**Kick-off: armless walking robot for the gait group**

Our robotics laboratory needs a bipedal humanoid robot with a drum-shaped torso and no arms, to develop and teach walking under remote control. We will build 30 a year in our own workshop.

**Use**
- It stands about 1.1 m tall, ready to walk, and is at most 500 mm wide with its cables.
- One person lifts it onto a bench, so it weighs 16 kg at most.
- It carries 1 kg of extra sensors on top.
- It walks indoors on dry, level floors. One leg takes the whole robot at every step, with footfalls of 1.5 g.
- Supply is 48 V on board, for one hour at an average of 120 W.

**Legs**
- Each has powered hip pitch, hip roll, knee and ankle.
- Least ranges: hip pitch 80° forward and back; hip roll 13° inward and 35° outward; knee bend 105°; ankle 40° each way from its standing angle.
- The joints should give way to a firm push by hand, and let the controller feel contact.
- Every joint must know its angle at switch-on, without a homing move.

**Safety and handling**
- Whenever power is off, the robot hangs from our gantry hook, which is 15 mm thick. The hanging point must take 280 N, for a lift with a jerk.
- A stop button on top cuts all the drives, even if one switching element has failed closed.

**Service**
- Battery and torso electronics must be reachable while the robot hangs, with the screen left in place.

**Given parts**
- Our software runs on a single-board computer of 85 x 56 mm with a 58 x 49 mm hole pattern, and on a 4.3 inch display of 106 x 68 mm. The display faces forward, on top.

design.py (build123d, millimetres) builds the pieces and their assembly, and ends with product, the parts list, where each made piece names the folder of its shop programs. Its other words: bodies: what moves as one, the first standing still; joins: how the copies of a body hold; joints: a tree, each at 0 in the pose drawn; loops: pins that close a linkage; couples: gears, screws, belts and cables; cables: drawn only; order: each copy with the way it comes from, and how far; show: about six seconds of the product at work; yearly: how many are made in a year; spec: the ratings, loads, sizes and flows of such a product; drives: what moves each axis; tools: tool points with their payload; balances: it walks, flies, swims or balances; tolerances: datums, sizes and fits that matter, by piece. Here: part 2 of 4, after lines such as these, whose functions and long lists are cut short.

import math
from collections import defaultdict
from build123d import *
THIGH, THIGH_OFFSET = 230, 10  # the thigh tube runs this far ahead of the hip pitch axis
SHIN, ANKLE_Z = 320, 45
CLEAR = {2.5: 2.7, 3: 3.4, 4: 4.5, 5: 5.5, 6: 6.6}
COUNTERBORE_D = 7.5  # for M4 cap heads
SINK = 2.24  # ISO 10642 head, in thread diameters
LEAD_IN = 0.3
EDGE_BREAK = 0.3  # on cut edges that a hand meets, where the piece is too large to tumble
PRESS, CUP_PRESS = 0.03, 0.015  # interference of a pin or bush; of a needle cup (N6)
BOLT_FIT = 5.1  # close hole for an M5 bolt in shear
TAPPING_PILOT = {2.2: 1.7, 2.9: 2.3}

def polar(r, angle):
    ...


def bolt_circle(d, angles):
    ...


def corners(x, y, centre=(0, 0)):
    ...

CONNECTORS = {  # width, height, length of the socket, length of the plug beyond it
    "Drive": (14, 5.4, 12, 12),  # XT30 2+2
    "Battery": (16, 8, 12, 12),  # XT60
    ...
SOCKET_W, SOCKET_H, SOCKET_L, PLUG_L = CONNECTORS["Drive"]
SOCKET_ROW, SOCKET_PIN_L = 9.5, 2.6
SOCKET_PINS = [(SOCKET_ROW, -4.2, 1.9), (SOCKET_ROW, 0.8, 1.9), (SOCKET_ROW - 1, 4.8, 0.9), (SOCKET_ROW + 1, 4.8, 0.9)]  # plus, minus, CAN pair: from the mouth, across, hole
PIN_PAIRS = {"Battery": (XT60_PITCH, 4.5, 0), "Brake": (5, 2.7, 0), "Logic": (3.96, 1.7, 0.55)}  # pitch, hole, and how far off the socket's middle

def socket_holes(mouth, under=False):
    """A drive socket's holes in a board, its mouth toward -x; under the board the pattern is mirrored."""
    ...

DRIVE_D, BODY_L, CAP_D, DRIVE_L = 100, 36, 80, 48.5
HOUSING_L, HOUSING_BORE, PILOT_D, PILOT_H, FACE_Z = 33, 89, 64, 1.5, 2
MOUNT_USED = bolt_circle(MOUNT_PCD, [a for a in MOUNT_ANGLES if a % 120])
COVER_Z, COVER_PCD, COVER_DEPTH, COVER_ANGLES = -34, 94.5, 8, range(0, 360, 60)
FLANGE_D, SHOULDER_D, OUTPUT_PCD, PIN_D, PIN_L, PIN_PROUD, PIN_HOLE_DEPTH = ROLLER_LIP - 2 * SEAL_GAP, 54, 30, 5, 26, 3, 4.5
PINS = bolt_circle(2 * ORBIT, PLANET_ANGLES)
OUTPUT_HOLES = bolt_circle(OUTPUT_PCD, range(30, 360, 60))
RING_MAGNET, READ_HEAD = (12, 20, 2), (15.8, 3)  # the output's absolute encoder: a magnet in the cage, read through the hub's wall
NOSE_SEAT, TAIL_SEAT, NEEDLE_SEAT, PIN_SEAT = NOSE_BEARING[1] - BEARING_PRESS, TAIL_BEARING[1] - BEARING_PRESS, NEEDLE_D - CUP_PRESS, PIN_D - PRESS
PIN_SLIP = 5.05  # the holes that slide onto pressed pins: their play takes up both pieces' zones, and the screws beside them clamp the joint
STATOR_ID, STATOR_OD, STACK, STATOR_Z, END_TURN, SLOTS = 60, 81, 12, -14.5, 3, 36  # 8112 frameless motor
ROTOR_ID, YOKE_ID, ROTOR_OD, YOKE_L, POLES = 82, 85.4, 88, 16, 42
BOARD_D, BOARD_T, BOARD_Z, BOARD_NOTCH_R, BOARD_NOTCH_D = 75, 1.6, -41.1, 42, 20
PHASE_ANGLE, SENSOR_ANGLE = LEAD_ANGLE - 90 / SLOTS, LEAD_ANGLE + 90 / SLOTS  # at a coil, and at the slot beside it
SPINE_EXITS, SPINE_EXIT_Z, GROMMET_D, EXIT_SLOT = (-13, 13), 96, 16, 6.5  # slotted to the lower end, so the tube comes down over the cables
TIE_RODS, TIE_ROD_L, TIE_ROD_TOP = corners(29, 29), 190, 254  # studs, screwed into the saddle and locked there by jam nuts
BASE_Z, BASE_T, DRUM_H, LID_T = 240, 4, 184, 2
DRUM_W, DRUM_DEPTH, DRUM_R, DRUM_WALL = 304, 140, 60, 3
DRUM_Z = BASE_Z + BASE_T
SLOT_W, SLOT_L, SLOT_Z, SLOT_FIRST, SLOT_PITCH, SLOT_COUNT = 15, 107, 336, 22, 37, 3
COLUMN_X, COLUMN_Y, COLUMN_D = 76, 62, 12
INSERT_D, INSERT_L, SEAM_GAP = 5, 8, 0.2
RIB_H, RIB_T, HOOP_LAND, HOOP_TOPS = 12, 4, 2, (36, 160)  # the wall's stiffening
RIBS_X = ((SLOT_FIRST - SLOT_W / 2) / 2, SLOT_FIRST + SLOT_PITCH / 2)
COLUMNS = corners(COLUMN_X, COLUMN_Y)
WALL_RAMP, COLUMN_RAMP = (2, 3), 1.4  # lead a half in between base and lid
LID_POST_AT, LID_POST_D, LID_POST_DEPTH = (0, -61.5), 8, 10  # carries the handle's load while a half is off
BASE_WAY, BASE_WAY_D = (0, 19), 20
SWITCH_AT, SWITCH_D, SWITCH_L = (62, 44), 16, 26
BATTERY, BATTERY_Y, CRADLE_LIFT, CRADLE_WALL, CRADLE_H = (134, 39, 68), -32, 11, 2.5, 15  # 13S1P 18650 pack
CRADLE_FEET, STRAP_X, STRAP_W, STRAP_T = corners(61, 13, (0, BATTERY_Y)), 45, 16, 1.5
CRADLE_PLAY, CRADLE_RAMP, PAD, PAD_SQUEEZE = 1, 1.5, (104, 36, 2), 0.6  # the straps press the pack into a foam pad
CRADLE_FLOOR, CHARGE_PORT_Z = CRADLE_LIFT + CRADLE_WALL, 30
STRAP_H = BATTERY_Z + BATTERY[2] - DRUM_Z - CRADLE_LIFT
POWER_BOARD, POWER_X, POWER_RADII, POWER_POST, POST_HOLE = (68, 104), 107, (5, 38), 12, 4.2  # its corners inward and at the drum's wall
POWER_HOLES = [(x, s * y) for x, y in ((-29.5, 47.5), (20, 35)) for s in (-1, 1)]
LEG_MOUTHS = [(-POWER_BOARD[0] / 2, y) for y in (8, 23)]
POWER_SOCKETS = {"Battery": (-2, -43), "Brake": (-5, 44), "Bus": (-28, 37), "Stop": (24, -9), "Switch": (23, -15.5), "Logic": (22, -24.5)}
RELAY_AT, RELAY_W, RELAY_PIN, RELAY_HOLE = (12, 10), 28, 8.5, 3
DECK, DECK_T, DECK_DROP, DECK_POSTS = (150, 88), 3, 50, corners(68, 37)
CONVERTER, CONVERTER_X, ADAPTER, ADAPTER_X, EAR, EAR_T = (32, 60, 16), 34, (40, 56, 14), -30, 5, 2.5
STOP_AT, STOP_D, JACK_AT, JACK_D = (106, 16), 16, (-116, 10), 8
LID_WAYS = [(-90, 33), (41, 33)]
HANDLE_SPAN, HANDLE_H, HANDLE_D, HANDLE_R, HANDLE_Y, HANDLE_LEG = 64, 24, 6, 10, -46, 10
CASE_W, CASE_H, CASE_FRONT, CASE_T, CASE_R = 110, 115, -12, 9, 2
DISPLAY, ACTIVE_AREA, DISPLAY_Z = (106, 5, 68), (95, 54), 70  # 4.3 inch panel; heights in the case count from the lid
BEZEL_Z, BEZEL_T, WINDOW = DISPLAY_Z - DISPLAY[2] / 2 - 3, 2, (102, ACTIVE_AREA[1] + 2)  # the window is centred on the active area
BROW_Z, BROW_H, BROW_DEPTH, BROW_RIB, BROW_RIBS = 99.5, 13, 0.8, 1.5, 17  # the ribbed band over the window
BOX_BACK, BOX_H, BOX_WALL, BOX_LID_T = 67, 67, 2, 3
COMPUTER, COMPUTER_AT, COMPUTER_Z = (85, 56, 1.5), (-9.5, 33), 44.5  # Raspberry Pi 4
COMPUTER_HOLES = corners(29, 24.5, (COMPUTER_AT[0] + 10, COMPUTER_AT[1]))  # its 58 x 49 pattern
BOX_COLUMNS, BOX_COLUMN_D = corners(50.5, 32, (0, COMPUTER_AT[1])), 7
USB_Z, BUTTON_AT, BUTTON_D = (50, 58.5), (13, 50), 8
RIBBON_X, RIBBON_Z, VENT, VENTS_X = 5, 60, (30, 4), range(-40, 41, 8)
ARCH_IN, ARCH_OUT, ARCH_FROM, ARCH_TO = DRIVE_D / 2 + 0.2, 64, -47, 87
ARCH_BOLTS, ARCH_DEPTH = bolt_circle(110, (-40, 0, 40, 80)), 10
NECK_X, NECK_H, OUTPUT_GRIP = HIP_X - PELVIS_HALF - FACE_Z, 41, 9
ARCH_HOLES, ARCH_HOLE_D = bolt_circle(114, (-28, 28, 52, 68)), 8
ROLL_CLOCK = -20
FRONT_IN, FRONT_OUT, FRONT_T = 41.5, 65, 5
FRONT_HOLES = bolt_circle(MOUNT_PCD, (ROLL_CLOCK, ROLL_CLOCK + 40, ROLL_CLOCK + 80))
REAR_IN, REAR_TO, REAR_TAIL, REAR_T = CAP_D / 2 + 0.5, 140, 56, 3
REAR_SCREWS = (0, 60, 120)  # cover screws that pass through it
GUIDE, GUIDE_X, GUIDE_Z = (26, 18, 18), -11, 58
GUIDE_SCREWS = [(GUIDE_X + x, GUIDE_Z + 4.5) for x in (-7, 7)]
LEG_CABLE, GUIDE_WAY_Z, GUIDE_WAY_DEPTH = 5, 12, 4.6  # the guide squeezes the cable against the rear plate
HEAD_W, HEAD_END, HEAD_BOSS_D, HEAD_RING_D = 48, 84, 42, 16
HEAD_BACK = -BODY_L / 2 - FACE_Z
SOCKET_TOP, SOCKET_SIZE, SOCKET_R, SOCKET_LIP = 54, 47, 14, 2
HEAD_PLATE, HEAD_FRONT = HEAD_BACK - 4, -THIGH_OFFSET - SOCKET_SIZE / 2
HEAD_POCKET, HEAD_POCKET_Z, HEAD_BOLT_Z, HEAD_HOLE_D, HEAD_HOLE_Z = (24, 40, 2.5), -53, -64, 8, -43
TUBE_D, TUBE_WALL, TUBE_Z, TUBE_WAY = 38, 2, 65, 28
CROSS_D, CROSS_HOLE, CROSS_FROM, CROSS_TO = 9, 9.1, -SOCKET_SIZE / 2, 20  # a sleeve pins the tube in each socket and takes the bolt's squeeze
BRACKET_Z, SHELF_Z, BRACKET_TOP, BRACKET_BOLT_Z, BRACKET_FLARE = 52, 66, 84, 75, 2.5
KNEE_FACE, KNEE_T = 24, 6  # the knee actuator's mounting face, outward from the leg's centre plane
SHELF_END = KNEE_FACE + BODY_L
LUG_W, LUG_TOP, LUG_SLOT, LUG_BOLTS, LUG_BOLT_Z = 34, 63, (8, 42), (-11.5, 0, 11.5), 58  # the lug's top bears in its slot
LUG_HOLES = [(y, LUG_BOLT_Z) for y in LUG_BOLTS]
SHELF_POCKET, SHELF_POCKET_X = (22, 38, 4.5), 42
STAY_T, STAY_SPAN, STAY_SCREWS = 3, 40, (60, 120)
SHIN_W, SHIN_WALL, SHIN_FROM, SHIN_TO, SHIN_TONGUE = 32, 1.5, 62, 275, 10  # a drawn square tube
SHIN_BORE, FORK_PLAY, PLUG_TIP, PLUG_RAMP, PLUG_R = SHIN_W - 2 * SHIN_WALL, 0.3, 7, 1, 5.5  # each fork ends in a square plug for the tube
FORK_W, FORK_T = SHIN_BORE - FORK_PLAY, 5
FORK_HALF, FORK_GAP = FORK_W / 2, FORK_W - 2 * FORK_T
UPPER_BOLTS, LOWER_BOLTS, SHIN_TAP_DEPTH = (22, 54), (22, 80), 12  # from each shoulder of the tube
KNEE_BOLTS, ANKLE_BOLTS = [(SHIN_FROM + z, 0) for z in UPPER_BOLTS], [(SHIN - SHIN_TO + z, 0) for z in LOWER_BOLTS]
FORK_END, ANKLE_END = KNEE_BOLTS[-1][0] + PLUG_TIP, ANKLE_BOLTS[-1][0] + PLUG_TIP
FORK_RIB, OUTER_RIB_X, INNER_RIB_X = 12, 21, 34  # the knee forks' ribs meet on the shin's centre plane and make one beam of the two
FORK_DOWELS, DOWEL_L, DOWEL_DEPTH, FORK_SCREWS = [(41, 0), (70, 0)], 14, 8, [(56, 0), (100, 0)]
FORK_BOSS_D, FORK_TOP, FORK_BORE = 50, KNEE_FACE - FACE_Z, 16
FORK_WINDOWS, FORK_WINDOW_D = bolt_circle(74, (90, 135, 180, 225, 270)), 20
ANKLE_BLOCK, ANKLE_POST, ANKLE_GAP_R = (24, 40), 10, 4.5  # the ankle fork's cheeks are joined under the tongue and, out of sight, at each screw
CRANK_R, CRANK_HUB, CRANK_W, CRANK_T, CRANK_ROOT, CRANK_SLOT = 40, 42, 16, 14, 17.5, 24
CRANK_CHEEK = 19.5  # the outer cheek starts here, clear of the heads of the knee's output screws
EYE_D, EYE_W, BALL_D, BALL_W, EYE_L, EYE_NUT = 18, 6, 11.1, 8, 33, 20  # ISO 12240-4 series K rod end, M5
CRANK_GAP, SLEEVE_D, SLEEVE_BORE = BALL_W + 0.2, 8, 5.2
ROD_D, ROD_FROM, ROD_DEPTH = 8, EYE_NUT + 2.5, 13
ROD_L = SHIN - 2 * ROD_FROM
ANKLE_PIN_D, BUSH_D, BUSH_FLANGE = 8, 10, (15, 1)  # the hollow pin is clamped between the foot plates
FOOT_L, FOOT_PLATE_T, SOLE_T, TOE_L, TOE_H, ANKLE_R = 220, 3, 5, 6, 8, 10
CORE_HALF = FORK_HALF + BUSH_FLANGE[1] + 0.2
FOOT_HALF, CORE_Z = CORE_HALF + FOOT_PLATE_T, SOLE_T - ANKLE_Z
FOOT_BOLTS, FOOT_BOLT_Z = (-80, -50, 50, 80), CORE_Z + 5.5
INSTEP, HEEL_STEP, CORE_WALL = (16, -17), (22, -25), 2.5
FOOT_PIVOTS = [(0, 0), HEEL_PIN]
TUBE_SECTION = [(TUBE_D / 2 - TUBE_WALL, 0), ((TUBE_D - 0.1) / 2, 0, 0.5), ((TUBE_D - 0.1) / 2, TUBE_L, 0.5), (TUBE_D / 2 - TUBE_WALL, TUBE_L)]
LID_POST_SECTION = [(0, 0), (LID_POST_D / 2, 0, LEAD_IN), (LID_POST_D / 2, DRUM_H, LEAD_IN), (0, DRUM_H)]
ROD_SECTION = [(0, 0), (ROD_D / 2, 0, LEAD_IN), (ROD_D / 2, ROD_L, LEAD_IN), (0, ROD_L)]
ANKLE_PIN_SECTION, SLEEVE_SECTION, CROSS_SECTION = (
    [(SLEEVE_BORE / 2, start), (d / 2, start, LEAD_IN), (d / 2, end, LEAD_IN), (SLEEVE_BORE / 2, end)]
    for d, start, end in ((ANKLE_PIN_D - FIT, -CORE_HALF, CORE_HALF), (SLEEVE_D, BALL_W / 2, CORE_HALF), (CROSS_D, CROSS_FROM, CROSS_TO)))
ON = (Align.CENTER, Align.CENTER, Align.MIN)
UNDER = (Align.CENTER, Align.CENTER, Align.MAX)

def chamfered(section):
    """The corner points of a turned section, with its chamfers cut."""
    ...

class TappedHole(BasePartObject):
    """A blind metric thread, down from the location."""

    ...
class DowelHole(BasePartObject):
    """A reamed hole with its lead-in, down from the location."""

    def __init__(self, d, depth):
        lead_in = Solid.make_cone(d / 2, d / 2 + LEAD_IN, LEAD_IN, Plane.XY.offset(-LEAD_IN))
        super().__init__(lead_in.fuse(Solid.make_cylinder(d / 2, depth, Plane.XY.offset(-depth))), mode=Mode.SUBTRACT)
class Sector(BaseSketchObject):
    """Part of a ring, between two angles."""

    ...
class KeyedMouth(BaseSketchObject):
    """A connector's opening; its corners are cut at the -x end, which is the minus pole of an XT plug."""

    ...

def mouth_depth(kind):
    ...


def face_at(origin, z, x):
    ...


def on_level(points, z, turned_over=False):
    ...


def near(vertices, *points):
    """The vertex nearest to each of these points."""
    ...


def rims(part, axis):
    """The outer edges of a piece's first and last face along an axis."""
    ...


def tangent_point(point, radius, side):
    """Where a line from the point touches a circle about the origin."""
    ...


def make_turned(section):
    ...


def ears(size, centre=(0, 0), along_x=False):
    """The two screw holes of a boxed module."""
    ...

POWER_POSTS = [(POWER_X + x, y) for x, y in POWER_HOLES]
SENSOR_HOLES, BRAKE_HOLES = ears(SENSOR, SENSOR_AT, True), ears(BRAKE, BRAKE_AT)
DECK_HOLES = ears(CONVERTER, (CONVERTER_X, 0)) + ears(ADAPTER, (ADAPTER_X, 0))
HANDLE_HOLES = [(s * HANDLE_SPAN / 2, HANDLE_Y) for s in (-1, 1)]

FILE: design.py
def make_drum_half():
    inset = lambda by: (DRUM_W - 2 * by, DRUM_DEPTH - 2 * by, DRUM_R - by)
    with BuildPart() as part:
        with BuildSketch():
            RectangleRounded(*inset(0))
            RectangleRounded(*inset(DRUM_WALL + RIB_H), mode=Mode.SUBTRACT)
        extrude(amount=DRUM_H)
        for start, hoop in zip((0, *HOOP_TOPS), (*HOOP_TOPS, None)):  # two hoops are left, their undersides at 45 degrees
            end = hoop - HOOP_LAND - RIB_H if hoop else DRUM_H
            with BuildSketch(Plane.XY.offset(end)) as room:
                RectangleRounded(*inset(DRUM_WALL))
            extrude(amount=start - end, mode=Mode.SUBTRACT)
            if hoop:
                extrude(room.sketch, RIB_H, taper=45, mode=Mode.SUBTRACT)
        split(bisect_by=Plane.YZ.offset(SEAM_GAP / 2))
        with Locations([(x, s * (DRUM_DEPTH / 2 - DRUM_WALL - RIB_H / 2), HOOP_TOPS[0]) for x in RIBS_X for s in (-1, 1)]):
            Box(RIB_T, RIB_H, HOOP_TOPS[1] - HOOP_TOPS[0], align=ON)
        Box(LID_POST_D + 1, DRUM_DEPTH - 2 * DRUM_WALL, DRUM_H, align=ON, mode=Mode.SUBTRACT)  # the hoops stop short of the lid's post
        with BuildSketch(Plane.YZ):
            inner = DRUM_DEPTH / 2 - DRUM_WALL
            for edge, back in ((0, WALL_RAMP[1]), (DRUM_H, DRUM_H - WALL_RAMP[1])):
                Polygon((-inner - WALL_RAMP[0], edge), (inner + WALL_RAMP[0], edge), (inner, back), (-inner, back), align=None)
        extrude(amount=COLUMN_X, dir=(1, 0, 0), mode=Mode.SUBTRACT)
        with Locations((COLUMN_X, COLUMN_Y), (COLUMN_X, -COLUMN_Y)):
            add(make_turned([(0, 0), (COLUMN_D / 2, 0, COLUMN_RAMP), (COLUMN_D / 2, DRUM_H, COLUMN_RAMP), (0, DRUM_H)]))
        with BuildSketch(Plane.XZ):
            with Locations([(SLOT_FIRST + k * SLOT_PITCH, SLOT_Z - DRUM_Z) for k in range(SLOT_COUNT)]):
                SlotOverall(SLOT_L, SLOT_W, rotation=90)
        extrude(amount=DRUM_DEPTH, both=True, mode=Mode.SUBTRACT)
        with Locations([(COLUMN_X, y, z) for y in (-COLUMN_Y, COLUMN_Y) for z in (0, DRUM_H)]):
            Hole(INSERT_D / 2, INSERT_L + 2)
    return part.part


def make_drum_base():
    with BuildPart() as part:
        with BuildSketch():
            RectangleRounded(DRUM_W, DRUM_DEPTH, DRUM_R)
            for points, d in ((TIE_RODS, CLEAR[5]), (COLUMNS, CLEAR[4]), ([BASE_WAY], BASE_WAY_D), (CRADLE_FEET, 4), (SENSOR_HOLES + BRAKE_HOLES, 3),
                              (POWER_POSTS, POST_HOLE), ([SWITCH_AT], SWITCH_D + 0.2)):
                with Locations(points):
                    Circle(d / 2, mode=Mode.SUBTRACT)
        extrude(amount=BASE_T)
        chamfer(rims(part, Axis.Z), EDGE_BREAK)
        with Locations(on_level([LID_POST_AT], 0, True)):
            CounterSinkHole(CLEAR[4] / 2, 4 * SINK / 2, BASE_T, 90)
    return part.part


def make_drum_lid():
    with BuildPart() as part:
        with BuildSketch():
            RectangleRounded(DRUM_W, DRUM_DEPTH, DRUM_R)
            for points, d in ((COLUMNS + [LID_POST_AT], CLEAR[4]), (DECK_POSTS + COMPUTER_HOLES, CLEAR[3]), (HANDLE_HOLES, CLEAR[6]), (LID_WAYS, GROMMET_D),
                              ([STOP_AT], STOP_D + 0.2), ([JACK_AT], JACK_D + 0.2)):
                with Locations(points):
                    Circle(d / 2, mode=Mode.SUBTRACT)
        extrude(amount=LID_T)
        chamfer(rims(part, Axis.Z), EDGE_BREAK)
    return part.part


def make_lid_post():
    with BuildPart() as part:
        add(make_turned(LID_POST_SECTION))
        with Locations(on_level([(0, 0)], DRUM_H) + on_level([(0, 0)], 0, True)):
            TappedHole(4, LID_POST_DEPTH)
    return part.part


def make_deck():
    with BuildPart() as part:
        with BuildSketch():
            RectangleRounded(*DECK, 7)
            for points, d in ((DECK_POSTS, CLEAR[3]), (DECK_HOLES, 3)):
                with Locations(points):
                    Circle(d / 2, mode=Mode.SUBTRACT)
        extrude(amount=DECK_T)
    return part.part


def make_battery_cradle():
    """Stands on the drum base, clear of the tie rod nuts."""
    room = (BATTERY[0] + 2 * CRADLE_PLAY, BATTERY[1] + 2 * CRADLE_PLAY)
    with BuildPart() as part:
        with BuildSketch(Plane.XY.offset(CRADLE_LIFT)):
            with Locations((0, BATTERY_Y)):
                RectangleRounded(room[0] + 2 * CRADLE_WALL, room[1] + 2 * CRADLE_WALL, 4)
        extrude(amount=CRADLE_WALL + CRADLE_H)
        with BuildSketch(Plane.XY.offset(CRADLE_FLOOR)):
            with Locations((0, BATTERY_Y)):
                RectangleRounded(*room, 2)
        extrude(amount=CRADLE_H, mode=Mode.SUBTRACT)
        chamfer(part.faces().sort_by(Axis.Z)[-1].inner_wires()[0].edges(), CRADLE_RAMP)
        with Locations(corners(STRAP_X, BATTERY[1] / 2 + CRADLE_WALL, (0, BATTERY_Y))):
            Box(STRAP_W + 2, 2 * CRADLE_WALL, CRADLE_FLOOR + CRADLE_H, align=ON, mode=Mode.SUBTRACT)
        with Locations(CRADLE_FEET):
            Cylinder(6.5, CRADLE_LIFT, align=ON)
        with Locations(on_level(CRADLE_FEET, CRADLE_FLOOR)):
            CounterBoreHole(CLEAR[4] / 2, 4.25, CRADLE_FLOOR - BASE_T, CRADLE_FLOOR)
    return part.part


def make_power_board():
    with BuildPart() as part:
        with BuildSketch() as outline:
            Rectangle(*POWER_BOARD)
            for end, radius in zip((0, -1), POWER_RADII):
                fillet(outline.vertices().group_by(Axis.X)[end], radius)
            for points, d in ((POWER_HOLES, 3.2), *[([(x, y)], d) for mouth in LEG_MOUTHS for x, y, d in socket_holes(mouth)]):
                with Locations(points):
                    Circle(d / 2, mode=Mode.SUBTRACT)
            for kind, (pitch, d, off) in PIN_PAIRS.items():
                with Locations(POWER_SOCKETS[kind]), Locations((0, off)), GridLocations(pitch, 0, 2, 1):
                    Circle(d / 2, mode=Mode.SUBTRACT)
            with Locations(RELAY_AT), GridLocations(0, 2 * RELAY_PIN, 1, 2):
                Circle(RELAY_HOLE / 2, mode=Mode.SUBTRACT)
        extrude(amount=BOARD_T)
    return part.part


def make_handle():
    half = HANDLE_SPAN / 2
    with BuildPart() as part:
        with BuildLine() as path:
            FilletPolyline((-half, 0, -HANDLE_LEG), (-half, 0, HANDLE_H), (half, 0, HANDLE_H), (half, 0, -HANDLE_LEG), radius=HANDLE_R)
        with BuildSketch(Plane((-half, 0, -HANDLE_LEG))):
            Circle(HANDLE_D / 2)
        sweep(path=path.line)
    return part.part


def make_screen_case():
    """The screen's frame, with the computer's box behind it."""
    back = CASE_FRONT + CASE_T
    with BuildPart() as part:
        with BuildSketch(Plane.XZ.offset(-CASE_FRONT)) as front:
            Rectangle(CASE_W, CASE_H, align=(Align.CENTER, Align.MIN))
            fillet(front.vertices().group_by(Axis.Y)[-1], CASE_R)
        extrude(amount=-CASE_T)
        with Locations((0, back, 0)):
            Box(CASE_W, BOX_BACK + BOX_WALL - back, BOX_H, align=(Align.CENTER, Align.MIN, Align.MIN))
            Box(CASE_W - 2 * BOX_WALL, BOX_BACK - back, BOX_H, align=(Align.CENTER, Align.MIN, Align.MIN), mode=Mode.SUBTRACT)
            Box(CASE_W - 2 * BOX_WALL, CASE_T - BOX_WALL, DISPLAY_Z - DISPLAY[2] / 2 - BOX_WALL, align=(Align.CENTER, Align.MAX, Align.MIN), mode=Mode.SUBTRACT)
        with Locations((0, CASE_FRONT, DISPLAY_Z)):
            Box(DISPLAY[0] + 0.4, DISPLAY[1], DISPLAY[2] + 0.4, align=(Align.CENTER, Align.MIN, Align.CENTER), mode=Mode.SUBTRACT)
        with Locations((RIBBON_X, back, RIBBON_Z)):
            Box(20, 2 * CASE_T, 4, mode=Mode.SUBTRACT)
        with Locations(COMPUTER_HOLES):
            Cylinder(3.5, COMPUTER_Z, align=ON)
        with Locations([(0, y) for _, y in COMPUTER_HOLES[1:3]]):  # ribs tie the computer's posts to the side walls
            Box(CASE_W - BOX_WALL, BOX_WALL, COMPUTER_Z / 2, align=ON)
        with Locations(on_level(BOX_COLUMNS, BOX_H)):
            Cylinder(BOX_COLUMN_D / 2, 13, align=UNDER)
        with Locations((-CASE_W / 2, COMPUTER_AT[1], COMPUTER_Z - 0.5)):  # the computer's ports
            Box(2 * BOX_WALL + 0.2, COMPUTER[1] + 0.6, BOX_H, align=ON, mode=Mode.SUBTRACT)
        with Locations(face_at((CASE_W / 2, *BUTTON_AT), (1, 0, 0), (0, 1, 0))):
            Hole(BUTTON_D / 2 + 0.15, BOX_WALL)
        with Locations(on_level(COMPUTER_HOLES, 0) + on_level(BOX_COLUMNS, BOX_H)):
            Hole(TAPPING_PILOT[2.9] / 2, 10)
        with Locations(on_level(COMPUTER_HOLES, COMPUTER_Z)):
            Hole(TAPPING_PILOT[2.2] / 2, 7)
    return part.part


def make_screen_bezel():
    """Frames the display and holds it in the case; x across, y up from the lid, z forward."""
    low = (Align.CENTER, Align.MIN)
    with BuildPart() as part:
        with BuildSketch() as outline:
            with Locations((0, BEZEL_Z)):
                Rectangle(CASE_W, CASE_H - BEZEL_Z, align=low)
            fillet(outline.vertices().group_by(Axis.Y)[-1], CASE_R)
            with Locations((0, DISPLAY_Z)):
                RectangleRounded(*WINDOW, 1, mode=Mode.SUBTRACT)
        extrude(amount=BEZEL_T)
        pitch = (WINDOW[0] + BROW_RIB) / BROW_RIBS
        with BuildSketch(Plane.XY.offset(BEZEL_T)):
            with Locations((0, BROW_Z)), GridLocations(pitch, 0, BROW_RIBS, 1):
                Rectangle(pitch - BROW_RIB, BROW_H, align=low)
        extrude(amount=-BROW_DEPTH, mode=Mode.SUBTRACT)
    return part.part


def make_case_lid():
    back = CASE_FRONT + CASE_T + 0.3
    with BuildPart() as part:
        with BuildSketch():
            with Locations((0, back)):
                RectangleRounded(CASE_W, BOX_BACK + BOX_WALL - back, 1, align=(Align.CENTER, Align.MIN))
            with Locations(BOX_COLUMNS):
                Circle(CLEAR[3] / 2, mode=Mode.SUBTRACT)
            with Locations([(x, COMPUTER_AT[1]) for x in VENTS_X]):
                SlotOverall(*VENT, rotation=90, mode=Mode.SUBTRACT)
        extrude(amount=BOX_LID_T)
    return part.part


# ================================================================ hip: z is the roll axis, x points inward, y up
def make_hip_arch():
    neck = face_at((NECK_X, 0, 0), (1, 0, 0), (0, 0, 1))
    with BuildPart() as part:
        with BuildSketch() as profile:
            Sector(ARCH_IN, ARCH_OUT, ARCH_FROM, ARCH_TO)
            with Locations((NECK_X, 0)):
                Rectangle(NECK_X - ARCH_IN - 2, NECK_H, align=(Align.MAX, Align.CENTER))
            root = math.sqrt(ARCH_OUT**2 - (NECK_H / 2) ** 2)
            fillet(near(profile.vertices(), (root, NECK_H / 2), (root, -NECK_H / 2)), 6.5)
            with Locations(ARCH_HOLES):
                Circle(ARCH_HOLE_D / 2, mode=Mode.SUBTRACT)
        extrude(amount=BODY_L / 2, both=True)
        with Locations(on_level(ARCH_BOLTS, BODY_L / 2) + on_level(ARCH_BOLTS, -BODY_L / 2, True)):
            TappedHole(4, ARCH_DEPTH)
        with Locations(neck):
            with Locations(PINS):
                DowelHole(PIN_SLIP, PIN_HOLE_DEPTH)
            with Locations(OUTPUT_HOLES):
                Hole(CLEAR[4] / 2, NECK_X / 2)
            with Locations(on_level(OUTPUT_HOLES, -OUTPUT_GRIP)):
                Cylinder(COUNTERBORE_D / 2, NECK_X / 3, align=UNDER, mode=Mode.SUBTRACT)
    return part.part


def make_hip_front_plate():
    with BuildPart() as part:
        with BuildSketch() as outline:
            Sector(FRONT_IN, FRONT_OUT, ARCH_FROM, ARCH_TO)
            fillet(outline.vertices(), 2)
            with Locations(ARCH_BOLTS + FRONT_HOLES):
                Circle(CLEAR[4] / 2, mode=Mode.SUBTRACT)
        extrude(amount=FRONT_T, dir=(0, 0, 1))
    return part.part


def make_hip_rear_plate():
    top = GUIDE_Z + GUIDE[2]
    with BuildPart() as part:
        with BuildSketch() as outline:
            Sector(REAR_IN, ARCH_OUT, ARCH_FROM, 100)
            Sector(REAR_IN, REAR_TAIL, 90, REAR_TO)
            with Locations((GUIDE_X, top)):
                Rectangle(GUIDE[0], top - REAR_IN - 3, align=(Align.CENTER, Align.MAX))
            fillet(near(outline.vertices(), polar(REAR_IN, ARCH_FROM), polar(ARCH_OUT, ARCH_FROM), polar(REAR_IN, REAR_TO), polar(REAR_TAIL, REAR_TO),
                        (GUIDE_X - GUIDE[0] / 2, top), (GUIDE_X + GUIDE[0] / 2, top)), 2)
            with Locations(ARCH_BOLTS):
                Circle(CLEAR[4] / 2, mode=Mode.SUBTRACT)
            with Locations(bolt_circle(COVER_PCD, [ROLL_CLOCK + a for a in REAR_SCREWS]) + GUIDE_SCREWS):
                Circle(CLEAR[3] / 2, mode=Mode.SUBTRACT)
        extrude(amount=REAR_T, dir=(0, 0, 1))
    return part.part


def make_cable_guide():
    """Its face z = 0 lies on the rear hip plate, which closes the channel."""
    with BuildPart() as part:
        with BuildSketch(Plane.YZ) as side:
            Rectangle(GUIDE[2], GUIDE[1], align=Align.MIN)
            fillet(side.vertices().group_by(Axis.Y)[-1], 3)
            with Locations((GUIDE_WAY_Z, 0)):
                SlotOverall(2 * GUIDE_WAY_DEPTH, LEG_CABLE, rotation=90, mode=Mode.SUBTRACT)
        extrude(amount=GUIDE[0] / 2, both=True)
        with Locations([(x - GUIDE_X, y - GUIDE_Z) for x, y in GUIDE_SCREWS]):
            Hole(TAPPING_PILOT[2.9] / 2, 9)
    return part.part


# ================================================================ thigh
def make_thigh_head():
    """y is the roll axis, z runs up the thigh."""
    front, back = face_at((0, HEAD_FRONT, 0), (0, -1, 0), (0, 0, 1)), face_at((0, HEAD_BACK, 0), (0, 1, 0), (0, 0, 1))
    with BuildPart() as part:
        with BuildSketch(front):
            Circle(HEAD_W / 2)
            Rectangle(HEAD_END, HEAD_W, align=(Align.MAX, Align.CENTER))
        extrude(amount=HEAD_FRONT - HEAD_PLATE)
        with BuildSketch(back):
            Circle(HEAD_BOSS_D / 2)
        extrude(amount=HEAD_PLATE - HEAD_BACK)
        with BuildSketch(Plane.XY.offset(-HEAD_END)) as block:
            with Locations((0, -THIGH_OFFSET)):
                Rectangle(HEAD_W, SOCKET_SIZE)
            fillet(block.vertices().group_by(Axis.Y)[-1], SOCKET_R)
        extrude(amount=HEAD_END - SOCKET_TOP)
        with Locations(Location((0, -THIGH_OFFSET, -HEAD_END), (180, 0, 0))):
            CounterBoreHole(TUBE_WAY / 2, TUBE_D / 2, HEAD_END - SOCKET_TOP - SOCKET_LIP, HEAD_END - SOCKET_TOP)
            CounterSinkHole(TUBE_D / 2, TUBE_D / 2 + 0.5, 1, 90)
        with BuildSketch(front):
            Circle(HEAD_RING_D / 2)
            with Locations((HEAD_POCKET_Z, 0)):
                SlotOverall(HEAD_POCKET[1], HEAD_POCKET[0])
        extrude(amount=-HEAD_POCKET[2], mode=Mode.SUBTRACT)
        with Locations(front):
            with Locations(OUTPUT_HOLES):
                CounterBoreHole(CLEAR[4] / 2, COUNTERBORE_D / 2, HEAD_BACK - HEAD_FRONT - OUTPUT_GRIP)
            with Locations((HEAD_HOLE_Z, 0)):
                Hole(HEAD_HOLE_D / 2)
            with Locations((HEAD_BOLT_Z, 0)):
                CounterBoreHole(CLEAR[5] / 2, CROSS_HOLE / 2, SOCKET_SIZE / 2 + CROSS_TO)
        with Locations(back):
            with Locations(PINS):
                DowelHole(PIN_SLIP, PIN_HOLE_DEPTH)
    return part.part


TUBE_HOLES = (BRACKET_BOLT_Z - TUBE_Z, THIGH + HEAD_BOLT_Z - TUBE_Z)


def make_thigh_tube():
    with BuildPart() as part:
        add(make_turned(TUBE_SECTION))
        with Locations([Plane.XZ * Pos(0, z) for z in TUBE_HOLES]):
            Hole(CROSS_HOLE / 2)
    return part.part


def make_cross_sleeve():
    return make_turned(CROSS_SECTION)


def make_knee_bracket():
    """x is the knee axis, outward; z runs up the thigh."""
    with BuildPart() as part:
        with BuildSketch(Plane.XY.offset(BRACKET_Z)):
            RectangleRounded(SOCKET_SIZE, SOCKET_SIZE, SOCKET_R + 4)
        extrude(amount=BRACKET_TOP - BRACKET_Z)
        chamfer(part.edges().group_by(Axis.Z)[-1], BRACKET_FLARE)
        with Locations((0, 0, BRACKET_Z)):
            Box(SHELF_END, SOCKET_SIZE, SHELF_Z - BRACKET_Z, align=(Align.MIN, Align.CENTER, Align.MIN))
        with Locations((0, 0, BRACKET_TOP)):
            CounterBoreHole(TUBE_WAY / 2, TUBE_D / 2, BRACKET_TOP - TUBE_Z)
            CounterSinkHole(TUBE_D / 2, TUBE_D / 2 + 0.5, 1, 90)
        with BuildSketch(Plane.XY.offset(BRACKET_Z)):  # takes the knee plate's lug
            with Locations((KNEE_FACE - LUG_SLOT[0] / 2, 0)):
                SlotOverall(LUG_SLOT[1], LUG_SLOT[0], rotation=90)
        extrude(amount=LUG_TOP - BRACKET_Z, mode=Mode.SUBTRACT)
        with BuildSketch(Plane.XY.offset(SHELF_Z)):  # the pocket's floor takes the lug bolts' squeeze
            with Locations((SHELF_POCKET_X, 0)):
                RectangleRounded(*SHELF_POCKET)
        extrude(amount=LUG_BOLT_Z - SHELF_Z, mode=Mode.SUBTRACT)
        with Locations([face_at((SHELF_END, y, LUG_BOLT_Z), (1, 0, 0), (0, 1, 0)) for y in LUG_BOLTS]):
            Hole(CLEAR[5] / 2, BODY_L + 1)
        with Locations(Plane.XZ * Pos(0, BRACKET_BOLT_Z, SOCKET_SIZE / 2)):
            CounterBoreHole(CLEAR[5] / 2, CROSS_HOLE / 2, SOCKET_SIZE / 2 + CROSS_TO)
    return part.part


def make_knee_plate():
    """x points forward, y up the thigh."""
    with BuildPart() as part:
        with BuildSketch() as outline:
            Circle(DRIVE_D / 2 + 1)
            Rectangle(LUG_W, LUG_TOP, align=(Align.CENTER, Align.MIN))
            fillet(outline.vertices().filter_by_position(Axis.Y, DRIVE_D / 4, LUG_TOP), 2)
            Circle(PILOT_D / 2, mode=Mode.SUBTRACT)
            with Locations(MOUNT_USED):
                Circle(CLEAR[4] / 2, mode=Mode.SUBTRACT)
            with Locations(LUG_HOLES):
                Circle(5 / 2, mode=Mode.SUBTRACT)
        extrude(amount=KNEE_T)
    return part.part

def make_knee_stay():
    """Ties the knee actuator's rear to the bracket; x points forward, y up the thigh."""
    with BuildPart() as part:
        with BuildSketch() as outline:
            inner, outer = polar(REAR_IN, 90 - STAY_SPAN), polar(DRIVE_D / 2 + 2, 90 - STAY_SPAN)
            with BuildLine():
                ThreePointArc(inner, (0, REAR_IN), (-inner[0], inner[1]))
                Polyline((-inner[0], inner[1]), (-outer[0], outer[1]), (-SOCKET_SIZE / 2, SHELF_Z), (SOCKET_SIZE / 2, SHELF_Z), outer, inner)
            make_face()
            fillet(outline.vertices(), 2)
            with Locations(bolt_circle(COVER_PCD, STAY_SCREWS)):
                Circle(CLEAR[3] / 2, mode=Mode.SUBTRACT)
            with Locations(LUG_HOLES):
                Circle(CLEAR[5] / 2, mode=Mode.SUBTRACT)
        extrude(amount=STAY_T, dir=(0, 0, 1))
    return part.part


# ================================================================ shin: the knee forks have x down the shin, and z = 0 on its centre plane
def make_fork_half(rib_from):
    neck = (SHIN_FROM - 2.5, FORK_HALF)
    touch = tangent_point(neck, DRIVE_D / 2 + 1, 1)
    with BuildPart() as part:
        with BuildSketch(Plane.XY.offset(FORK_GAP / 2)) as outline:
            Circle(DRIVE_D / 2 + 1)
            Polygon((touch[0], -touch[1]), (neck[0], -neck[1]), (FORK_END, -neck[1]), (FORK_END, neck[1]), neck, touch, align=None)
            fillet(near(outline.vertices(), neck, (neck[0], -neck[1]), (FORK_END, neck[1]), (FORK_END, -neck[1])), PLUG_R)
        extrude(amount=FORK_T, dir=(0, 0, 1))
        with BuildSketch():
            with Locations(((rib_from + FORK_END) / 2, 0)):
                SlotOverall(FORK_END - rib_from, FORK_RIB)
        extrude(amount=FORK_GAP / 2)
        with Locations(Location((FORK_END, 0, FORK_HALF), (0, 45, 0))):  # the plug's lead-in
            Box(PLUG_RAMP * math.sqrt(2), SHIN_W, PLUG_RAMP * math.sqrt(2), mode=Mode.SUBTRACT)
        with Locations(KNEE_BOLTS):
            Hole(5 / 2)
    return part.part


def make_outer_fork():
    with BuildPart() as part:
        add(make_fork_half(OUTER_RIB_X))
        with Locations((0, 0, FORK_HALF)):
            Cylinder(FORK_BOSS_D / 2, FORK_TOP - FORK_HALF, align=ON)
        for points, d in (([(0, 0)], FORK_BORE), (FORK_WINDOWS, FORK_WINDOW_D), (OUTPUT_HOLES, CLEAR[4]), (FORK_SCREWS, 4)):
            with Locations(points):
                Hole(d / 2)
        with Locations(on_level(PINS, FORK_TOP)):
            DowelHole(PIN_SLIP, PIN_HOLE_DEPTH)
        with Locations(on_level(FORK_DOWELS, 0, True)):
            DowelHole(PIN_SEAT, DOWEL_DEPTH)
    return part.part


def make_inner_fork():
    with BuildPart() as part:
        add(make_fork_half(INNER_RIB_X))
        Hole(PILOT_D / 2)
        with Locations(on_level(MOUNT_USED, FORK_GAP / 2, True) + on_level(FORK_SCREWS, FORK_HALF)):  # the crank sweeps over the first six
            CounterSinkHole(CLEAR[4] / 2, 4 * SINK / 2, FORK_HALF, 90)
        with Locations(on_level(FORK_DOWELS, 0, True)):
            DowelHole(PIN_SLIP, DOWEL_DEPTH)
    return part.part


SHIN_HOLES = [-x for x, _ in KNEE_BOLTS] + [x - SHIN for x, _ in ANKLE_BOLTS]


def make_shin():
    """Origin on the knee axis; the front and rear walls end in tongues between the fork plates."""
    tongue = FORK_GAP - 1
    with BuildPart() as part:
        with BuildSketch(Plane.XY.offset(SHIN_TONGUE - SHIN_FROM)):
            Rectangle(SHIN_W, SHIN_W)
            Rectangle(SHIN_BORE, SHIN_BORE, mode=Mode.SUBTRACT)
        extrude(amount=SHIN_FROM - SHIN_TO - 2 * SHIN_TONGUE)
        with BuildSketch(Plane.XZ) as front:
            with Locations((0, -(SHIN_FROM + SHIN_TO) / 2)):
                Rectangle(SHIN_W, SHIN_TO - SHIN_FROM)
                chamfer(front.vertices(), EDGE_BREAK)
                RectangleRounded(tongue, SHIN_TO - SHIN_FROM + 2 * SHIN_TONGUE, 6)
            fillet(near(front.vertices(), *[(s * tongue / 2, -z) for s in (-1, 1) for z in (SHIN_FROM, SHIN_TO)]), 3.5)
        extrude(amount=SHIN_W, both=True, mode=Mode.INTERSECT)
        chamfer(rims(part, Axis.Y).filter_by(lambda edge: edge.length < SHIN_W), EDGE_BREAK)  # round both ends
        with Locations([Plane.YZ * Pos(0, z) for z in SHIN_HOLES]):
            Hole(BOLT_FIT / 2)
    return part.part


ANKLE_GAPS = list(zip((-FORK_W, ANKLE_BLOCK[1], ANKLE_BOLTS[0][0] + ANKLE_POST / 2), (ANKLE_BLOCK[0], *[x - ANKLE_POST / 2 for x, _ in ANKLE_BOLTS])))


def make_ankle_fork():
    """A clevis in one piece; origin on the ankle axis, x up the shin, z across."""
    with BuildPart() as part:
        with BuildSketch() as outline:
            Circle(FORK_HALF)
            Rectangle(ANKLE_END, FORK_W, align=(Align.MIN, Align.CENTER))
            fillet(outline.vertices().group_by(Axis.X)[-1], PLUG_R)
        extrude(amount=FORK_HALF, both=True)
        with BuildSketch(Plane.XZ) as front:
            with Locations((ANKLE_END, 0)):
                Rectangle(ANKLE_END + FORK_W, FORK_W, align=(Align.MAX, Align.CENTER))
            chamfer(front.vertices().group_by(Axis.X)[-1], PLUG_RAMP)
            for start, end in ANKLE_GAPS:
                with Locations(((start + end) / 2, 0)):
                    RectangleRounded(end - start, FORK_GAP, ANKLE_GAP_R, mode=Mode.SUBTRACT)
        extrude(amount=FORK_W, both=True, mode=Mode.INTERSECT)
        for s in (-1, 1):
            with Locations(on_level([(0, 0)], s * FORK_HALF, s < 0)):
                DowelHole(BUSH_D, FORK_T)
            with Locations(on_level(ANKLE_BOLTS, s * FORK_HALF, s < 0)):
                TappedHole(5, SHIN_TAP_DEPTH)
    return part.part


def make_crank():
    """In the ankle actuator's frame; its forked arm lies on the shin's centre plane."""
    low = FORK_HALF - CRANK_T / 2
    with BuildPart() as part:
        with BuildSketch(Plane.XY.offset(FACE_Z)):
            Circle(CRANK_HUB / 2)
        extrude(amount=low - FACE_Z)
        with BuildSketch(Plane.XY.offset(low)) as base:
            Circle(CRANK_HUB / 2)
            with Locations((CRANK_R / 2, 0)):
                SlotCenterToCenter(CRANK_R, CRANK_W)
            root = math.sqrt(CRANK_HUB**2 - CRANK_W**2) / 2
            fillet(near(base.vertices(), (root, CRANK_W / 2), (root, -CRANK_W / 2)), 4.5)
        extrude(amount=(CRANK_T - CRANK_GAP) / 2)
        with BuildSketch(Plane.XY.offset(low)):
            with Locations((CRANK_R, 0)):
                Circle(CRANK_W / 2)
                Rectangle(CRANK_R - CRANK_ROOT, CRANK_W, align=(Align.MAX, Align.CENTER))
        extrude(amount=CRANK_T)
        with Locations((CRANK_SLOT, 0, FORK_HALF)):
            Box(CRANK_R, CRANK_HUB, CRANK_GAP, align=(Align.MIN, Align.CENTER, Align.CENTER), mode=Mode.SUBTRACT)
        with Locations((CRANK_CHEEK, 0, FORK_HALF + CRANK_GAP / 2)):
            Box(CRANK_R, CRANK_HUB, CRANK_T, align=(Align.MAX, Align.CENTER, Align.MIN), mode=Mode.SUBTRACT)
        for points, d in ((OUTPUT_HOLES, CLEAR[4]), ([(0, 0)], FORK_BORE)):
            with Locations(points):
                Hole(d / 2)
        with Locations(on_level(PINS, FACE_Z, True)):
            DowelHole(PIN_SLIP, FORK_HALF - FACE_Z)
        with Locations((CRANK_R, 0, low + CRANK_T)):
            DowelHole(PIN_SEAT, CRANK_T)
    return part.part


def make_push_rod():
    with BuildPart() as part:
        add(make_turned(ROD_SECTION))
        with Locations(on_level([(0, 0)], ROD_L) + on_level([(0, 0)], 0, True)):
            TappedHole(5, ROD_DEPTH)
    return part.part


# ================================================================ foot: origin on the ankle axis
def make_foot_plate():
    """x runs from toe to heel, y up."""
    end = (FOOT_L / 2 - TOE_L - 0.3, CORE_Z + TOE_H + 1)
    touch = tangent_point(end, ANKLE_R, 1)
    with BuildPart() as part:
        with BuildSketch() as outline:
            with BuildLine():
                Polyline(touch, end, (end[0], CORE_Z), (-end[0], CORE_Z), (-end[0], end[1]), (-touch[0], touch[1]))
                ThreePointArc((-touch[0], touch[1]), (0, ANKLE_R), touch)
            make_face()
            fillet(outline.vertices().filter_by_position(Axis.Y, CORE_Z, end[1]), 1.5)
            with BuildSketch(mode=Mode.SUBTRACT) as window:
                Polygon((-48, CORE_Z + 12), (30, CORE_Z + 12), (14, -10), (-16, -10), align=None)
                fillet(window.vertices(), 3)
            for points, d in ((FOOT_PIVOTS, BOLT_FIT), ([(y, FOOT_BOLT_Z) for y in FOOT_BOLTS], CLEAR[4])):
                with Locations(points):
                    Circle(d / 2, mode=Mode.SUBTRACT)
        extrude(amount=FOOT_PLATE_T, dir=(0, 0, 1))
    return part.part


def make_foot_core():
    half = FOOT_L / 2
    with BuildPart() as part:
        with BuildSketch(Plane.YZ) as side:
            Polygon((-half, CORE_Z), (half, CORE_Z), (half, CORE_Z + TOE_H), HEEL_STEP, INSTEP, (-INSTEP[0], INSTEP[1]), (-half, CORE_Z + TOE_H), align=None)
            with BuildSketch(Plane.YZ, mode=Mode.PRIVATE) as room:
                add(offset(side.sketch_local, -CORE_WALL, kind=Kind.INTERSECTION, mode=Mode.PRIVATE))
                Rectangle(2 * FOOT_BOLTS[-1], 2 * ANKLE_Z, mode=Mode.INTERSECT)
                with Locations([(y, FOOT_BOLT_Z) for y in FOOT_BOLTS]):
                    Rectangle(CLEAR[4] + 2 * CORE_WALL, ANKLE_Z, mode=Mode.SUBTRACT)
                with Locations((-INSTEP[0], CORE_Z), (INSTEP[0], CORE_Z)):
                    Rectangle(CORE_WALL, 2 * ANKLE_Z, mode=Mode.SUBTRACT)
            add(room.sketch_local, mode=Mode.SUBTRACT)
            with Locations([(y, FOOT_BOLT_Z) for y in FOOT_BOLTS]):
                Circle(CLEAR[4] / 2, mode=Mode.SUBTRACT)
        extrude(amount=CORE_HALF, both=True)
        with Locations([(0, s * (half - TOE_L / 2), CORE_Z) for s in (-1, 1)]):  # toe and heel caps
            Box(2 * FOOT_HALF, TOE_L, TOE_H, align=ON)
    return part.part


def make_sole():
    with BuildPart() as part:
        with BuildSketch():
            RectangleRounded(2 * FOOT_HALF, FOOT_L, 2)
        extrude(amount=SOLE_T)
    return part.part


def make_ankle_pin():
    return make_turned(ANKLE_PIN_SECTION)


def make_heel_sleeve():
    return make_turned(SLEEVE_SECTION)


# ================================================================ bought parts, to their catalogue sizes
HEADS = {"ISO4762": {3: (5.5, 3), 4: (7, 4), 5: (8.5, 5)}, "ISO7380": {2.5: (4.7, 1.4), 3: (5.7, 1.65), 4: (7.6, 2.2), 5: (9.5, 2.75)},
         "TAPPING": {2.2: (4.2, 1.8), 2.9: (5.5, 2.4)}}
BLACK, BRIGHT = "blackened steel", "stainless steel"
SCREWS = {  # standard, diameter, length, finish
    "Cage screw": ("ISO4762", 3, 16, BLACK), "Hub screw": ("ISO10642", 3, 10, BLACK), "Board screw": ("ISO7380", 2.5, 6, BRIGHT),
    "Cover screw": ("ISO4762", 3, 10, BLACK), "Long cover screw": ("ISO4762", 3, 12, BLACK), "Plate screw": ("ISO4762", 4, 12, BLACK),
    "Mounting screw": ("ISO7380", 4, 12, BRIGHT), "Output screw": ("ISO4762", 4, 16, BLACK), "Fork screw": ("ISO4762", 4, 20, BLACK),
    "Saddle screw": ("ISO10642", 4, 12, BLACK), "Shin screw": ("ISO7380", 5, 12, BLACK), "Ankle drive screw": ("ISO10642", 4, 12, BLACK),
    "Tie bar screw": ("ISO7380", 5, 16, BLACK), "Thigh bolt": ("ISO4762", 5, 55, BLACK), "Lug bolt": ("ISO4762", 5, 45, BRIGHT),
    "Foot bolt": ("ISO4762", 4, 45, BLACK), "Pivot bolt": ("ISO7380", 5, 45, BLACK), "Base screw": ("ISO4762", 4, 10, BLACK),
    "Lid screw": ("ISO7380", 4, 8, BLACK), "Small screw": ("ISO7380", 3, 6, BRIGHT), "Tapping screw": ("TAPPING", 2.9, 9.5, BLACK),
    "Post screw": ("ISO7380", 3, 8, BRIGHT), "Computer screw": ("TAPPING", 2.2, 6.5, BRIGHT), "Rib screw": ("ISO10642", 4, 25, BLACK),
    "Lid post screw": ("ISO10642", 4, 12, BLACK)}


def make_screw(name):
    standard, d, length, _ = SCREWS[name]
    tip = [(d / 2, 0.12 * d - length), (0.38 * d, -length), (0, -length)]
    with BuildPart() as part:
        with BuildSketch(Plane.XZ):
            if standard == "ISO10642":
                top = 0
                Polygon((0, 0), (SINK * d / 2, 0), (d / 2, (1 - SINK) * d / 2), *tip, align=None)
            elif standard == "ISO7380":
                across, top = HEADS[standard][d]
                with BuildLine():
                    Polyline((across / 2, 0.15 * top), (across / 2, 0), (d / 2, 0), *tip, (0, top), (0.39 * d, top))
                    RadiusArc((0.39 * d, top), (across / 2, 0.15 * top), across * 0.6)
                make_face()
            else:
                across, top = HEADS[standard][d]
                Polygon(*chamfered([(0, top), (across / 2, top, 0.1 * d), (across / 2, 0), (d / 2, 0), *tip]), align=None)
        revolve(axis=Axis.Z)
        with BuildSketch(Plane.XY.offset(top)):
            RegularPolygon((0.39 if standard == "ISO4762" else 0.3) * d, 6, major_radius=False)
        extrude(amount=-0.42 * d, mode=Mode.SUBTRACT)
    return part.part


def make_nut(d, flats, height, collar=0):
    with BuildPart() as part:
        with BuildSketch():
            RegularPolygon(flats / 2, 6, major_radius=False)
        extrude(amount=height)
        if collar:
            Cylinder(flats / 2 - 0.25, height + collar, align=ON)
        Hole(d / 2)
    return part.part


def make_ring(bore, outside, width):
    return make_turned([(bore / 2, 0), (outside / 2, 0), (outside / 2, width), (bore / 2, width)])


def make_bearing_ring(bore, outside, width, outer, split=0.33):
    race = bore + (outside - bore) * split
    return make_ring(race + 0.4, outside, width) if outer else make_ring(bore, race, width)


def make_pin(d, length):
    return make_turned([(0, 0), (d / 2, 0, 0.1 * d), (d / 2, length, 0.1 * d), (0, length)])


def make_read_head():
    with BuildPart() as part:
        Cylinder(READ_HEAD[0] / 2, READ_HEAD[1], align=ON)
    return part.part


def make_stator():
    with BuildPart() as part:
        with BuildSketch(Plane.XY.offset(STATOR_Z)):
            Circle(STATOR_OD / 2)
            Circle(STATOR_ID / 2, mode=Mode.SUBTRACT)
            with PolarLocations(STATOR_OD / 2, SLOTS, SENSOR_ANGLE):
                Rectangle(13, 1, mode=Mode.SUBTRACT)
        extrude(amount=-STACK)
        with Locations((0, 0, STATOR_Z - STACK / 2)):
            with PolarLocations(STATOR_OD / 2 - 4.25, SLOTS, PHASE_ANGLE):
                Box(5.5, 4.7, STACK + 2 * END_TURN)
    return part.part


def make_magnet_ring():
    with BuildPart() as part:
        with BuildSketch(Plane.XY.offset(STATOR_Z)):
            Circle(YOKE_ID / 2)
            Circle(ROTOR_ID / 2, mode=Mode.SUBTRACT)
            with PolarLocations(ROTOR_ID / 2, POLES):
                Rectangle(6, 1.5, mode=Mode.SUBTRACT)
        extrude(amount=-STACK)
        with Locations((0, 0, STATOR_Z - YOKE_L)):
            add(make_ring(YOKE_ID, ROTOR_OD, YOKE_L))
    return part.part


def make_socket(kind):
    """A keyed socket that opens toward +z at z = 0."""
    with BuildPart() as part:
        Box(*CONNECTORS[kind][:3], align=UNDER)
        with BuildSketch():
            KeyedMouth(kind)
        extrude(amount=-mouth_depth(kind), mode=Mode.SUBTRACT)
    return part.part


def make_drive_socket():
    """Its board lies on its +y face."""
    with BuildPart() as part:
        add(make_socket("Drive"))
        for along, across, hole in SOCKET_PINS:
            with Locations(face_at((across, SOCKET_H / 2, -along), (0, 1, 0), (1, 0, 0))):
                Cylinder(hole / 2 - 0.1, SOCKET_PIN_L, align=ON)
    return part.part


def make_plug(kind, length=None):
    with BuildPart() as part:
        Box(*CONNECTORS[kind][:2], length or CONNECTORS[kind][3], align=ON)
        chamfer(part.edges().group_by(Axis.Z)[-1], 0.8)
        with BuildSketch():
            KeyedMouth(kind)
        extrude(amount=0.2 - mouth_depth(kind))
    return part.part


BOOT_AT, BOOT_D, BOOT_WAY = (0, -6, 9), 5.6, (0, -1, 0)


def make_angled_plug():
    with BuildPart() as part:
        add(make_plug("Drive"))
        with Locations(face_at(BOOT_AT, BOOT_WAY, (1, 0, 0))):
            Cylinder(BOOT_D / 2, -BOOT_AT[1], align=UNDER)
    return part.part


USB_NOSE, USB_BODY = (12, 4.5, 9), (15, 7.5, 16)  # USB type A


def make_usb_plug(aerial=0):
    with BuildPart() as part:
        Box(*USB_BODY, align=ON)
        fillet(part.edges().filter_by(Axis.Z), 2)
        Box(*USB_NOSE, align=UNDER)
        if aerial:
            Cylinder(2.5, USB_BODY[2] + aerial, align=ON)
    return part.part


def make_rod_end():
    with BuildPart() as part:
        Cylinder(EYE_D / 2, EYE_W, rotation=(0, 90, 0))
        with Locations((0, 0, EYE_D / 2 - 1)):
            Cylinder(5 / 2, EYE_L - EYE_D / 2 + 1, align=ON)
        Sphere(BALL_D / 2 + 0.03, rotation=(0, 90, 0), mode=Mode.SUBTRACT)
    return part.part


def make_rod_end_ball():
    with BuildPart() as part:
        Sphere(BALL_D / 2, rotation=(0, 90, 0))
        Box(BALL_W, EYE_D, EYE_D, mode=Mode.INTERSECT)
        Cylinder(5 / 2 + 0.01, BALL_W, rotation=(0, 90, 0), mode=Mode.SUBTRACT)
    return part.part


def make_ankle_bush():
    r = (BUSH_D + PRESS) / 2
    return make_turned([(ANKLE_PIN_D / 2, -FORK_T), (r, -FORK_T, LEAD_IN), (r, 0), (BUSH_FLANGE[0] / 2, 0), (BUSH_FLANGE[0] / 2, BUSH_FLANGE[1]),
                        (ANKLE_PIN_D / 2, BUSH_FLANGE[1], LEAD_IN)])


CLIP_AT, CLIP_W, CLIP_T = (10, 4), 10, 1


def make_cable_clip(screw):
    with BuildPart() as part:
        with BuildSketch(Plane.XZ):
            with Locations((-5, 0)):
                Rectangle(CLIP_AT[0] + 5, CLIP_T, align=Align.MIN)
            with Locations(CLIP_AT):
                Circle(CLIP_AT[1] - 0.2)
                Circle(LEG_CABLE / 2, mode=Mode.SUBTRACT)
        extrude(amount=CLIP_W / 2, both=True)
        Hole((screw + 0.3) / 2)
    return part.part


def make_grommet(hole, wall, way):
    bore, lip = way / 2, hole / 2 + 1.5
    return make_turned([(bore, -2), (lip, -2, 1), (lip, 0), (hole / 2, 0), (hole / 2, wall), (lip, wall), (lip, wall + 2, 1), (bore, wall + 2)])


def make_module(size, ports=None, usb=False):
    """A boxed unit with a screw ear at each end; ports are the sockets in its top."""
    with BuildPart() as part:
        with BuildSketch():
            RectangleRounded(*size[:2], 3)
        extrude(amount=size[2])
        with BuildSketch():
            SlotCenterToCenter(size[1] + 2 * EAR, 8, rotation=90)
            with Locations(ears(size)):
                Circle(CLEAR[3] / 2, mode=Mode.SUBTRACT)
        extrude(amount=EAR_T)
        for kind, at in (ports or {}).items():
            with BuildSketch(Plane((*at, size[2]))):
                KeyedMouth(kind)
            extrude(amount=-mouth_depth(kind), mode=Mode.SUBTRACT)
        if usb:
            with Locations(face_at((-size[0] / 2, 0, size[2] / 2), (-1, 0, 0), (0, 1, 0))):
                Box(*USB_NOSE, align=UNDER, mode=Mode.SUBTRACT)
    return part.part


def make_battery():
    with BuildPart() as part:
        Box(*BATTERY, align=ON)
        fillet(part.edges().filter_by(Axis.Z), 8)
        with BuildSketch(face_at((-BATTERY[0] / 2, 0, CHARGE_PORT_Z), (-1, 0, 0), (0, 1, 0))):
            KeyedMouth("Charge")
        extrude(amount=-mouth_depth("Charge"), mode=Mode.SUBTRACT)
    return part.part


def make_battery_pad():
    with BuildPart() as part:
        Box(*PAD, align=ON)
    return part.part


def make_battery_strap():
    inner = (BATTERY[1], STRAP_H)
    with BuildPart() as part:
        with BuildSketch(Plane.YZ):
            RectangleRounded(inner[0] + 2 * STRAP_T, inner[1] + 2 * STRAP_T, STRAP_T)
            Rectangle(*inner, mode=Mode.SUBTRACT)
        extrude(amount=STRAP_W / 2, both=True)
    return part.part


PORT_X, COMPUTER_TOP = COMPUTER_AT[0] - COMPUTER[0] / 2 - 3, COMPUTER_Z + COMPUTER[2]
HEADER_PITCH, HEADER_PIN = 2.54, (0.64, 0.64, 6)  # 0.1 inch pin header
HEADER_AT, HEADER_H, RIBBON_SOCKET = (COMPUTER_AT[0] + 10, COMPUTER_AT[1] - 24.5), 2.5, (COMPUTER_AT[0] + 38.5, COMPUTER_AT[1])


def make_computer():
    """As it lies in the screen case, its ports to the left."""
    with BuildPart() as part:
        with BuildSketch(Plane.XY.offset(COMPUTER_Z)):
            with Locations(COMPUTER_AT):
                RectangleRounded(*COMPUTER[:2], 3)
            with Locations(COMPUTER_HOLES):
                Circle(CLEAR[2.5] / 2, mode=Mode.SUBTRACT)
        extrude(amount=COMPUTER[2])
        for y, size in ((0, (17, 14, 16.5)), (18, (17, 14, 16.5)), (-18, (21, 16, 13.5))):  # USB, USB, Ethernet
            with Locations((PORT_X, COMPUTER_AT[1] + y, COMPUTER_TOP)):
                Box(*size, align=(Align.MIN, Align.CENTER, Align.MIN))
        with Locations([face_at((PORT_X, COMPUTER_AT[1] + y, z), (-1, 0, 0), (0, 1, 0)) for y in (0, 18) for z in USB_Z]):
            Box(*USB_NOSE, align=UNDER, mode=Mode.SUBTRACT)
        for at, size in ((HEADER_AT, (51, 5, HEADER_H)), (RIBBON_SOCKET, (3, 22, 5.5)), ((COMPUTER_AT[0] + 13, COMPUTER_AT[1] - 4), (15, 15, 8))):
            with Locations((*at, COMPUTER_TOP)):
                Box(*size, align=ON)
        with Locations((*HEADER_AT, COMPUTER_TOP + HEADER_H)):
            with GridLocations(HEADER_PITCH, HEADER_PITCH, 20, 2):
                Box(*HEADER_PIN, align=ON)
    return part.part


def make_display():
    with BuildPart() as part:
        Box(*DISPLAY, align=(Align.CENTER, Align.MIN, Align.CENTER))
    return part.part


def make_header_plug():
    with BuildPart() as part:
        Box(4 * HEADER_PITCH, 2 * HEADER_PITCH, 12, align=ON)
        with GridLocations(HEADER_PITCH, HEADER_PITCH, 4, 2):
            Box(*HEADER_PIN, align=ON, mode=Mode.SUBTRACT)
    return part.part


def make_stop_button():
    r = STOP_D / 2
    return make_turned([(0, 20), (12, 20, 3), (12, 12), (6, 12), (6, 5), (r + 2, 5, 1), (r + 2, 0), (r, 0), (r, -14), (r - 1, -14), (r - 1, -30), (0, -30)])


def make_start_button():
    r = BUTTON_D / 2
    return make_turned([(0, 8), (r - 1, 8, 0.5), (r - 1, 3), (r + 2, 3, 1), (r + 2, 0), (r, 0), (r, -8), (r - 1, -8), (r - 1, -14), (0, -14)])


def make_charge_socket():
    r = JACK_D / 2
    return make_turned([(0, -7), (2.8, -7), (2.8, 2), (r + 1, 2), (r + 1, 0), (r, 0), (r, -8), (3.25, -8), (3.25, -13), (0, -13)])


def make_main_switch():
    r = SWITCH_D / 2
    return make_turned([(0, 10), (6, 10, 1), (6, 5), (r + 2, 5, 1), (r + 2, 0), (r, 0), (r, -14), (r - 1, -14), (r - 1, -SWITCH_L), (0, -SWITCH_L)])


def make_deck_post():
    with BuildPart() as part:
        add(make_nut(2, 5.5, DECK_DROP))
        with Locations((0, 0, 0), (0, 0, DECK_DROP)):
            Hole(3 / 2, 8)
    return part.part


# ================================================================ placing
PLACES, BODIES, JOINS = defaultdict(list), defaultdict(list, torso=[]), []
JOINTS, COUPLES, LOOPS, DRIVES, CABLES, GROUPS, ORDER = [], [], [], [], [], [], []
UP, DOWN = (0, 0, 1), (0, 0, -1)


def frame(base, origin, z, x):
    return base * Location(face_at(origin, z, x))


def lay(base, middle, x, y, thickness):
    """The place of a flat piece, by its middle plane."""
    z = Vector(x).cross(Vector(y))
    return frame(base, Vector(middle) - z * thickness / 2, z, x)


def point(base, at=(0, 0, 0)):
    return [round(v, 4) for v in (base * Location(at)).position]


def heading(base, way):
    return [round(v, 6) for v in ((base * Location(way)).position - base.position).normalized()]


def over(base, points, z, turned_over=False):
    return [base * place for place in on_level(points, z, turned_over)]


def put(piece, body, place):
    PLACES[piece].append(place)
    BODIES[body].append(f"{piece}-{len(PLACES[piece])}")
    return BODIES[body][-1]


def fit(steps, piece, body, places, way=UP, travel=60):
    """One step of assembly: these copies come from that side of their own frame."""
    many = isinstance(places, list)
    copies = [put(piece, body, place) for place in (places if many else [places])]
    steps.append({"put": copies, "from": heading(places[0] if many else places, way), "travel": travel})
    return copies if many else copies[0]


def fit_bearing(steps, piece, place, way, outer, inner):
    """outer and inner: the body that each ring is pressed to."""
    rings = [put(f"{piece} {name} ring", body, place) for name, body in (("outer", outer), ("inner", inner))]
    steps.append({"put": rings, "from": heading(place, way), "travel": 45})
    return rings


def group(name):
    """Starts a sub-assembly."""
    return {"group": name, "steps": []}


def fit_group(steps, unit, base, way, travel=80):
    GROUPS.append(unit)
    steps.append({"put": ["@" + unit["group"]], "from": heading(base, way), "travel": travel})


def join(how, *pairs):
    JOINS.extend([a, b, how] for a, b in pairs)


def hinge(name, on, moves, base, axis, limits=None):
    JOINTS.append({"name": name, "type": "hinge", "on": on, "moves": moves, "at": point(base), "axis": heading(base, axis), **({"range": limits} if limits else {})})


def via(body, base, *stations, side=1):
    """Points of a cable's way: (x, y, z) and a direction each, mirrored for the right side."""
    return [[body, point(base, (side * p[0], *p[1:])), heading(base, (side * w[0], *w[1:]))] for p, w in stations]


def cable(d, finish, *stretches):
    CABLES.append({"d": d, "finish": finish, "through": [station for stretch in stretches for station in stretch]})


def back(stretch):
    return [[body, at, [-v for v in way]] for body, at, way in stretch[::-1]]


def plug_end(body, mouth, kind):
    """Where a lead enters the back of its plug."""
    return via(body, mouth, ((0, 0, CONNECTORS[kind][3]), DOWN))


def through_clip(body, seat, way):
    return via(body, seat, *[((CLIP_AT[0], way * end, CLIP_AT[1]), (0, way, 0)) for end in (-CLIP_W / 2, CLIP_W / 2)])
